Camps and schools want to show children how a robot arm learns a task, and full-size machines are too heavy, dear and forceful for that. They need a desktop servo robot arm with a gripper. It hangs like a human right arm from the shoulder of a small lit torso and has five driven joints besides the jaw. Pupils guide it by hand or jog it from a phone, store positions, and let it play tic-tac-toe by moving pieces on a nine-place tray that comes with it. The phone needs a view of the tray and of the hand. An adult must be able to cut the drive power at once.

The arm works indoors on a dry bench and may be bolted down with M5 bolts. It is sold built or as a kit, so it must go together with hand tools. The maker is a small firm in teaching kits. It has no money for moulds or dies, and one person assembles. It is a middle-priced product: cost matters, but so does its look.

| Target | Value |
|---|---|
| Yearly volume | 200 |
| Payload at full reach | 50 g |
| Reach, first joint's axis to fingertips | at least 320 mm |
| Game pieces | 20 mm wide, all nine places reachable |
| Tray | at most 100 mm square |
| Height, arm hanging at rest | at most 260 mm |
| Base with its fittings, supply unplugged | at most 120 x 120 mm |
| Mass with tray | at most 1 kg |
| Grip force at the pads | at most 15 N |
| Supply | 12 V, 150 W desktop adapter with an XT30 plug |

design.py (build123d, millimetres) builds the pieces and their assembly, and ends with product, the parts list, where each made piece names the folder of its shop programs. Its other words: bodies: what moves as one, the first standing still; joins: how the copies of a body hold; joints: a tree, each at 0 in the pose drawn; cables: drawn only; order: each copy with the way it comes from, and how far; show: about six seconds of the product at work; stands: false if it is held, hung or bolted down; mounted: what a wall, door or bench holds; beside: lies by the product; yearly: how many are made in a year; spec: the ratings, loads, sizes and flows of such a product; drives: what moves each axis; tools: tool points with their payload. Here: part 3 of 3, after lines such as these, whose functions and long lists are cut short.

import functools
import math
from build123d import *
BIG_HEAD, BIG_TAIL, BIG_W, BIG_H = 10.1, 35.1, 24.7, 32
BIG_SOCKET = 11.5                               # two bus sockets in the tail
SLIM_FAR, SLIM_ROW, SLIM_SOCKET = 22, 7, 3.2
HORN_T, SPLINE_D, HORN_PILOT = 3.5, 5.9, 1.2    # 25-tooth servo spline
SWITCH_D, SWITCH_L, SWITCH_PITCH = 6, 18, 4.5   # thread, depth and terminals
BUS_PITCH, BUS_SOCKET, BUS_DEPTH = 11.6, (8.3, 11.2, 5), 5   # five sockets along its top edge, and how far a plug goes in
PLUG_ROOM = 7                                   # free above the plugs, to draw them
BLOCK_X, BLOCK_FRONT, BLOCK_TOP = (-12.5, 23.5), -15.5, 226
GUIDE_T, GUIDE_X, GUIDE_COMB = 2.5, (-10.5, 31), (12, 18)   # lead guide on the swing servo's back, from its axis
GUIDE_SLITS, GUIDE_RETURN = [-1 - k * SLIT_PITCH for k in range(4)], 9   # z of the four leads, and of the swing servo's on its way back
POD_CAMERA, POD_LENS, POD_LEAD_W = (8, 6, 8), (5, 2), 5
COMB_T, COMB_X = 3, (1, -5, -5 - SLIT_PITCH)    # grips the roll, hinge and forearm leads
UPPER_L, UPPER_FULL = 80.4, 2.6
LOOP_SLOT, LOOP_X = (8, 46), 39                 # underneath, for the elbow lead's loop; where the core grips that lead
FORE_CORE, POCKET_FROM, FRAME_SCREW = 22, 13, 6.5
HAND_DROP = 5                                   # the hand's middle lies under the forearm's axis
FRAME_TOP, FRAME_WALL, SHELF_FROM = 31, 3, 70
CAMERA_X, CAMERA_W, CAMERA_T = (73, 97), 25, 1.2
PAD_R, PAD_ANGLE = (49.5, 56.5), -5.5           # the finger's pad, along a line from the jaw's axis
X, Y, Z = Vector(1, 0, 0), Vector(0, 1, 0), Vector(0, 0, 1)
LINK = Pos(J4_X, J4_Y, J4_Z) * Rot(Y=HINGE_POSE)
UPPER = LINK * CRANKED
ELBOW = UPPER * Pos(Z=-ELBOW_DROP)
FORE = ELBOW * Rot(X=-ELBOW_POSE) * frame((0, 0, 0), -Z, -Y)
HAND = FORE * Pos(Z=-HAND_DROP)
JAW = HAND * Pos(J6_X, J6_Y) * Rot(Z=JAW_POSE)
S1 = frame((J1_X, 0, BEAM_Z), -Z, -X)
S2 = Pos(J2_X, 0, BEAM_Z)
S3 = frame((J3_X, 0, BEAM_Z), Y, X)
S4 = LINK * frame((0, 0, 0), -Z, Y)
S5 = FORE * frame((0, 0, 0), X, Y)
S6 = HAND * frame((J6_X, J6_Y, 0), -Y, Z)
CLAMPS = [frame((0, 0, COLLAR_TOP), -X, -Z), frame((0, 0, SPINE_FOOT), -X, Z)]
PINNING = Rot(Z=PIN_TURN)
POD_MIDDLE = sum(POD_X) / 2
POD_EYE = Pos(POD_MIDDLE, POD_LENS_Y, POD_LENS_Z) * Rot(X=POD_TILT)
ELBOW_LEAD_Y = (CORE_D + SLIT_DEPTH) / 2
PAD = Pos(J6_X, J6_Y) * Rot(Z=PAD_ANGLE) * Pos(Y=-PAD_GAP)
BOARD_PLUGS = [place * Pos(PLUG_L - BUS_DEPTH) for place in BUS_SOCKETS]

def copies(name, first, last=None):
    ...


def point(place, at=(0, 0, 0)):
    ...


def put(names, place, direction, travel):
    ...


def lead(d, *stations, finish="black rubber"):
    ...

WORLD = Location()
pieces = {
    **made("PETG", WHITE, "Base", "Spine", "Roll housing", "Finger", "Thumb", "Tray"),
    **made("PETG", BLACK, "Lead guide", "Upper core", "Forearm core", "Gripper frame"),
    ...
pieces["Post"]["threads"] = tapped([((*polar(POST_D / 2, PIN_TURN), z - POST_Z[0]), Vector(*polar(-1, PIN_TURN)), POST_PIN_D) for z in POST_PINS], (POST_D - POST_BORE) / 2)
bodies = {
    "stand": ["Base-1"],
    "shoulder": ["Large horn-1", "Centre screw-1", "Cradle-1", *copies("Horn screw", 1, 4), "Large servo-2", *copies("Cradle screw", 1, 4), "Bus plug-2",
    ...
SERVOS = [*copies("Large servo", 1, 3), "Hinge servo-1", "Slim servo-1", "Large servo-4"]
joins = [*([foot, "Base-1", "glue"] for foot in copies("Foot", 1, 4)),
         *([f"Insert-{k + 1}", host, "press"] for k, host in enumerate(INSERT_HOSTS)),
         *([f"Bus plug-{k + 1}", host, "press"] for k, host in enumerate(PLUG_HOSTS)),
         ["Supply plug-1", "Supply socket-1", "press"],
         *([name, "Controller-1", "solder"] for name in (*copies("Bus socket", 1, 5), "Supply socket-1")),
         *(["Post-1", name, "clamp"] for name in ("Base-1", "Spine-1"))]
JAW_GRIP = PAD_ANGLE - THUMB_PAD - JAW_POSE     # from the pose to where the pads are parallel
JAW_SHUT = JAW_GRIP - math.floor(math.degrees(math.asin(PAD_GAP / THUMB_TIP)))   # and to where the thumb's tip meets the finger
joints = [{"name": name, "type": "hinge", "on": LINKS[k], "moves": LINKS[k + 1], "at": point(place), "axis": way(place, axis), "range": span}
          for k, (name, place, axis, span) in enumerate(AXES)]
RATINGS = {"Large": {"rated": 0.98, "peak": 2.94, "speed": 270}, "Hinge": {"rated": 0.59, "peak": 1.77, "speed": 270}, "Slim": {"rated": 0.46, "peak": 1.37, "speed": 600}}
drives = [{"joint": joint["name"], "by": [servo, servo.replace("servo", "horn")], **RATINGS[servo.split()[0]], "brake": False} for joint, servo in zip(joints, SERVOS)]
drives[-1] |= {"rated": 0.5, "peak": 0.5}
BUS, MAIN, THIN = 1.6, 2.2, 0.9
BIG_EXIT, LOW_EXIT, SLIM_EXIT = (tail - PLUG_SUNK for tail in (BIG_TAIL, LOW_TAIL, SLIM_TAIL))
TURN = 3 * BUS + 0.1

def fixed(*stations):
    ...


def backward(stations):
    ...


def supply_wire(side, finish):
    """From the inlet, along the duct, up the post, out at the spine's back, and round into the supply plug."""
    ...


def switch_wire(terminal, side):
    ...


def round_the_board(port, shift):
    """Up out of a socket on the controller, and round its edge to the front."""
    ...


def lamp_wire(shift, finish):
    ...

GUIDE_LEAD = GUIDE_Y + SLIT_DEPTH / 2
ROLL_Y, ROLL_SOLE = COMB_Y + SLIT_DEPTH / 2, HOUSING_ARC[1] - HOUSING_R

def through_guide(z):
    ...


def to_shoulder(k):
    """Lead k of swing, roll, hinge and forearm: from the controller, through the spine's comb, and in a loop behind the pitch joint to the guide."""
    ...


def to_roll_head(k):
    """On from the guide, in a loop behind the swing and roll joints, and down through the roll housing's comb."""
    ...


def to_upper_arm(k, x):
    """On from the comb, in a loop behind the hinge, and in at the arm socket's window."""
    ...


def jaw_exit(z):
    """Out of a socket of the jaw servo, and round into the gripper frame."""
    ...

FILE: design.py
cables = [
    supply_wire(1, "red plastic"),
    supply_wire(-1, "black rubber"),
    switch_wire(0, -1),
    switch_wire(SWITCH_PITCH, 1),
    lamp_wire(0.5, "red plastic"),
    lamp_wire(-0.5, "black rubber"),
    # pod camera
    lead(1, ("stand", POD_EYE, (0, POD_LENS[1] + POD_CAMERA[1] / 2, -POD_CAMERA[2] / 2), -Z),
         *fixed(((POD_MIDDLE, BLOCK_FRONT + 0.8, 195), -Z), ((POD_MIDDLE, BLOCK_FRONT + 0.8, 191), -Z), ((POD_MIDDLE, BLOCK_FRONT - 0.8, 185.5), -Z),
                ((POD_MIDDLE, BLOCK_FRONT - 0.8, 174), -Z), ((0, -10, 152), -X - 0.4 * Z), ((-24, -9, 139), -X - 0.6 * Z)),
         *backward(round_the_board("camera", 0))),
    # pitch
    lead(BUS, ("stand", BOARD_PLUGS[0], (0, 0, 0), X), *fixed(((19.5, 7, 170), -Y - 0.4 * X)), ("stand", S1, (BIG_EXIT, 0, -BIG_SOCKET), -X)),
    # swing: back through the comb, and in behind the servo's tail
    lead(BUS, *to_shoulder(0), ("shoulder", S2, (GUIDE_COMB[0] - 5, GUIDE_LEAD, (GUIDE_SLITS[0] + GUIDE_RETURN) / 2), Z), *backward(through_guide(GUIDE_RETURN)),
         ("shoulder", S2, (BIG_EXIT - 0.5, GUIDE_LEAD, BIG_SOCKET), X), ("shoulder", S2, (BIG_EXIT + TURN, GUIDE_LEAD - 5.5, BIG_SOCKET), -Y),
         ("shoulder", S2, (BIG_EXIT + TURN, TURN, BIG_SOCKET), -Y), ("shoulder", S2, (BIG_EXIT, 0, BIG_SOCKET), -X)),
    # roll: up again beside the housing, where its socket is free
    lead(BUS, *to_roll_head(1), ("roll head", S3, (ROLL_Y, ROLL_SOLE - 5.5, (COMB_X[0] + BIG_SOCKET) / 2), Z), ("roll head", S3, (ROLL_Y, ROLL_SOLE, BIG_SOCKET), Y),
         ("roll head", S3, (ROLL_Y, -6, BIG_SOCKET), Y), ("roll head", S3, (BIG_TAIL, 0, BIG_SOCKET), -X), ("roll head", S3, (BIG_EXIT, 0, BIG_SOCKET), -X)),
    # hinge
    lead(BUS, *to_upper_arm(2, 1), ("upper arm", S4, (LOW_EXIT, -1, SLIM_SOCKET), -X)),
    # elbow: down the upper core, and in a loop behind the elbow
    lead(BUS, *to_upper_arm(3, -2.5), ("upper arm", UPPER, (-1, 0, -8), -Z), ("upper arm", UPPER, (0, 3, -48), -Z), ("upper arm", UPPER, (0, ELBOW_LEAD_Y, -70), -Z),
         ("upper arm", UPPER, (0, ELBOW_LEAD_Y, -UPPER_L), -Z), ("upper arm", ELBOW, (-1, 24, 3), 0.3 * Y - Z), ("forearm", FORE, (5, -SLIM_SOCKET / 2, -24), X),
         ("forearm", FORE, (LOOP_X - 10, -SLIM_SOCKET, -23), X), ("forearm", FORE, (LOOP_X, -SLIM_SOCKET, -FORE_CORE / 2), Z), ("forearm", FORE, (LOOP_X, -SLIM_SOCKET, -7), Z),
         ("forearm", FORE, (LOOP_X - 7, -SLIM_SOCKET, 0), -X), ("forearm", S5, (SLIM_EXIT, 0, -SLIM_SOCKET), -X)),
    # elbow to jaw, and jaw to wrist camera
    lead(BUS, *jaw_exit(-BIG_SOCKET), ("forearm", HAND, (99.5, 0, -2), Z), ("forearm", HAND, (93.5, 0, HAND_DROP - 1), -X), ("forearm", FORE, (70, 0, 0), -X),
         ("forearm", S5, (SLIM_EXIT, 0, SLIM_SOCKET), -X)),
    lead(BUS, *jaw_exit(BIG_SOCKET), ("forearm", HAND, (CAMERA_X[1] - 1.5, 0, 18), Z), ("forearm", HAND, (CAMERA_X[1] - 1.5, 0, FRAME_TOP - 3), Z)),
]


def servo_group(name, servo, place, plugs):
    """A servo whose tail its link will hide: the lead is threaded through that link first, and plugged in before the servo is seated."""
    return {"group": name, "steps": [{"put": [servo, servo.replace("servo", "horn")]}, put(plugs, place, X, 12)]}


def clamp(k):
    """The post is clocked by its countersunk screw, and then clamped."""
    place = CLAMPS[k - 1]
    return [put(f"Post screw-{k}", PINNING, X, 12), put(f"Clamp nut-{k}", place, -X, 12), put(f"Clamp washer-{k}", place, X, 12), put(f"Clamp screw-{k}", place, X, 25)]


order = [
    {"put": ["Base-1"]},
    put(copies("Foot", 1, 4), WORLD, -Z, 5),
    put("Insert-1", WORLD, Z, 8),
    {"put": ["Stop switch-1"], "path": [[0, -19, 0], [0, 0, 15]]},
    put("Switch nut-1", WORLD, Y, 18),
    put("Post-1", WORLD, Z, 32),
    *clamp(1),
    put("Spine-1", WORLD, Z, 26),
    *clamp(2),
    # the supply and switch wires are fed down the post, bare ends first, and soldered on in the open bay
    put("Power socket-1", WORLD, Y, 16),
    put(copies("Inlet screw", 1, 2), WORLD, Y, 12),
    put("Bay cover-1", WORLD, Z, 45),
    put("Cover screw-1", WORLD, Z, 12),
    {"group": "controller", "steps": [{"put": ["Controller-1"]}, put([*copies("Bus socket", 1, 5), "Supply socket-1"], WORLD, Y, 8)]},
    put("@controller", WORLD, Y, 15),
    put(copies("Board screw", 1, 4), WORLD, Y, 12),
    {"put": ["Supply plug-1"], "path": [[0, 0, -PLUG_ROOM], [0, 15, 0]]},
    put("Lamp board-1", WORLD, -Y, 15),
    put(copies("Board screw", 5, 6), WORLD, -Y, 12),

    servo_group("pitch servo", SERVOS[0], S1, "Bus plug-1"),
    put("@pitch servo", WORLD, Z, 15),
    put(copies("Spine screw", 1, 2), WORLD, X, 10),
    put(copies("Spine screw", 3, 4), WORLD, -X, 10),
    put("Centre screw-1", WORLD, -X, 10),
    put("Cradle-1", WORLD, -X, 10),
    put(copies("Horn screw", 1, 4), WORLD, -X, 18),
    servo_group("swing servo", SERVOS[1], S2, "Bus plug-2"),

    put("@swing servo", WORLD, -X, 15),
    put(copies("Cradle screw", 1, 2), WORLD, -Z, 8),
    put(copies("Cradle screw", 3, 4), WORLD, Z, 8),
    put("Lead guide-1", WORLD, Y, 8),
    put("Guide screw-1", WORLD, Y, 10),

    {"group": "roll head", "steps": [
        {"put": ["Large servo-3", "Large horn-3"]},
        put("Centre screw-3", WORLD, X, 10),
        put("U-bracket-1", WORLD, X, 10),
        put(copies("Horn screw", 9, 12), WORLD, X, 38),
        put("Roll housing-1", WORLD, -X, 60),
        put(copies("Housing screw", 1, 3), WORLD, -X, 35)]},
    {"put": ["@roll head"], "path": [[0, 0, HORN_PILOT + 0.4], [-30, 0, 0]]},
    put(copies("Horn screw", 5, 8), WORLD, Z, 8),
    put("Centre screw-2", WORLD, Z, 10),
    put("Idler spacer-1", WORLD, -Y, 25),
    put("Idler bush-1", WORLD, -Z, 8),
    put("Long bush screw-1", WORLD, -Z, 14),
    put("Bus plug-3", S3, X, 12),

    # the forearm's lead goes in at the empty socket's window and down its spigot, out at the core's window, and through the shell's floor as this slides on
    servo_group("hinge servo", SERVOS[3], S4, "Bus plug-4"),
    {"group": "upper core", "steps": [{"put": ["Upper core-1"]}, put(copies("Insert", 4, 5), UPPER, -Z, 8)]},
    {"group": "upper arm", "steps": [
        {"put": ["Arm socket-1"]},
        put("Insert-2", LINK, -X, 8),
        put("Insert-3", LINK, X, 8),
        put("@hinge servo", LINK, Z, 20),
        put(copies("Socket screw", 1, 2), LINK, -Y, 8),
        put(copies("Socket screw", 3, 4), LINK, Y, 8),
        put("@upper core", UPPER, -Z, 45),
        put("Ear screw-1", LINK, -X, 14),
        put("Ear screw-2", LINK, X, 14),
        put("Upper shell-1", UPPER, -Z, 90),
        put("Elbow yoke-1", UPPER, -Z, 10),
        put(copies("Yoke screw", 1, 2), UPPER, -Z, 38)]},
    # the horn's pilot and screws place the hinge; the loose cheek then finds its place on the bush, and is tightened last
    {"put": ["@upper arm"], "path": [[0, -HORN_PILOT - 0.3, 0], [0, 0, -30]]},
    put(copies("Hinge screw", 1, 4), WORLD, Y, 26),
    put("Centre screw-4", WORLD, Y, 26),
    put("Hinge cheek-1", WORLD, -X, 50),
    put("Idler bush-2", WORLD, -Y, 8),
    put("Bush screw-1", WORLD, -Y, 12),
    put(copies("Cheek screw", 1, 2), WORLD, -Y, 10),

    servo_group("elbow servo", SERVOS[4], S5, copies("Bus plug", 5, 6)),
    {"group": "forearm core", "steps": [
        {"put": ["Forearm core-1"]},
        put(copies("Insert", 6, 7), FORE, X, 8),
        put("@elbow servo", FORE, -X, 16),
        put(copies("Core screw", 1, 2), FORE, -Y, 8),
        put(copies("Core screw", 3, 4), FORE, Y, 8)]},
    put("@forearm core", FORE, X, 30),
    put("Idler bush-3", FORE, -Y, 8),
    put("Bush screw-2", FORE, -Y, 12),
    put(copies("Elbow screw", 1, 4), FORE, Y, 8),
    # the jaw's lead stands out of the core's end; shell and frame go over it, and it leaves by the frame's side window
    put("Forearm shell-1", FORE, X, 95),
    put("Gripper frame-1", FORE, X, 25),
    put(copies("Wrist screw", 1, 2), FORE, X, 32),
    put("Wrist camera-1", FORE, Z, 8),
    put(copies("Camera screw", 1, 2), FORE, Z, 12),
    put(["Large servo-4", "Large horn-4"], FORE, X, 15),
    put("Frame screw-1", FORE, Z, 8),
    put(copies("Frame screw", 2, 3), FORE, -Z, 8),
    put(copies("Bus plug", 7, 8), S6, X, 12),
    put("Finger-1", FORE, X, 30),
    put("Finger screw-1", FORE, -Z, 8),
    put("Finger screw-2", FORE, Z, 8),
    {"group": "thumb", "steps": [
        {"put": ["Thumb-1"]},
        put(copies("Insert", 8, 9), JAW, -X, 8),
        put("Thumb carrier-1", JAW, -X, 10),
        put(copies("Thumb screw", 1, 2), JAW, -X, 35)]},
    put("@thumb", JAW, Z, 35),
    put(copies("Horn screw", 13, 14), JAW, Z, 8),
    put("Horn cap-1", JAW, Z, 6),
    put("Cap screw-1", JAW, Z, 12),
    put("Wrist box-1", FORE, Z, 18),
    put("Box screw-1", FORE, -Y, 10),

    # the leads are pressed into the three combs, and plugged into the controller
    {"put": copies("Bus plug", 9, 13), "path": [[0, 0, BUS_DEPTH + 1], [0, 15, 0]]},
    put("Torso front-1", WORLD, -Y, 35),
    {"group": "shoulder block", "steps": [
        {"put": ["Camera pod-1"]},
        put("Pod camera-1", WORLD, Y, 15),
        put("Shoulder block-1", WORLD, Y, 8),
        put("Pod screw-1", WORLD, Y, 45)]},
    put("@shoulder block", WORLD, Z, 50),
    put("Block screw-1", WORLD, -Y, 10),
    put("Torso back-1", WORLD, Y, 35),
    put(copies("Torso screw", 1, 4), WORLD, Y, 38),
    put("Tray-1", WORLD, -Y, 40),
]


def pose(*angles, seconds):
    return {"move": dict(zip((joint["name"] for joint in joints), angles)), "seconds": seconds}


OVER_CORNER, AT_CORNER = (3, 24.5, 35.5, -2.5, 31), (29.5, 19.5, 6.5, 8.5, 27)
OVER_MIDDLE, AT_MIDDLE = (20.5, 30, 33.5, 7, 44), (41.5, 25, 9.5, 17, 39)
JAW_OPEN = -5
show = [
    {"light": True, "seconds": 0.2},
    pose(*OVER_CORNER, JAW_OPEN, seconds=0.8),
    pose(*AT_CORNER, JAW_OPEN, seconds=0.35),
    pose(*AT_CORNER, JAW_GRIP, seconds=0.3),
    pose(*OVER_CORNER, JAW_GRIP, seconds=0.35),
    pose(*OVER_MIDDLE, JAW_GRIP, seconds=0.7),
    pose(*AT_MIDDLE, JAW_GRIP, seconds=0.35),
    pose(*AT_MIDDLE, JAW_OPEN, seconds=0.3),
    pose(*OVER_MIDDLE, JAW_OPEN, seconds=0.35),
    pose(-45, 0, -20, 60, 20, 20, seconds=1),
    pose(-45, -15, -20, 45, -25, JAW_SHUT, seconds=0.5),
    pose(0, 0, 0, 0, 0, 0, seconds=1),
]

product = {
    "name": "Desktop servo robot arm with gripper",
    "yearly": 200,
    "pieces": pieces,
    "bodies": bodies,
    "joins": joins,
    "joints": joints,
    "drives": drives,
    "tools": [{"on": "Finger-1", "at": point(HAND * PAD, (sum(PAD_R) / 2, 0, 0)), "payload_kg": 0.05}],
    "cables": cables,
    "order": order,
    "show": show,
    "stands": False,
    "mounted": ["Base-1"],      # by the user's M5 bolts, which are not drawn
    "beside": ["Tray-1"],
    "spec": {"grams": 830,
             "volts": 12, "watts": 150,
             # what each joint must bear: its servo's stall torque, the jaw's too, should its torque limit not be set
             "loads": [{"joint": joint["name"], "newton_metres": RATINGS[servo.split()[0]]["peak"]} for joint, servo in zip(joints, SERVOS)]},
}
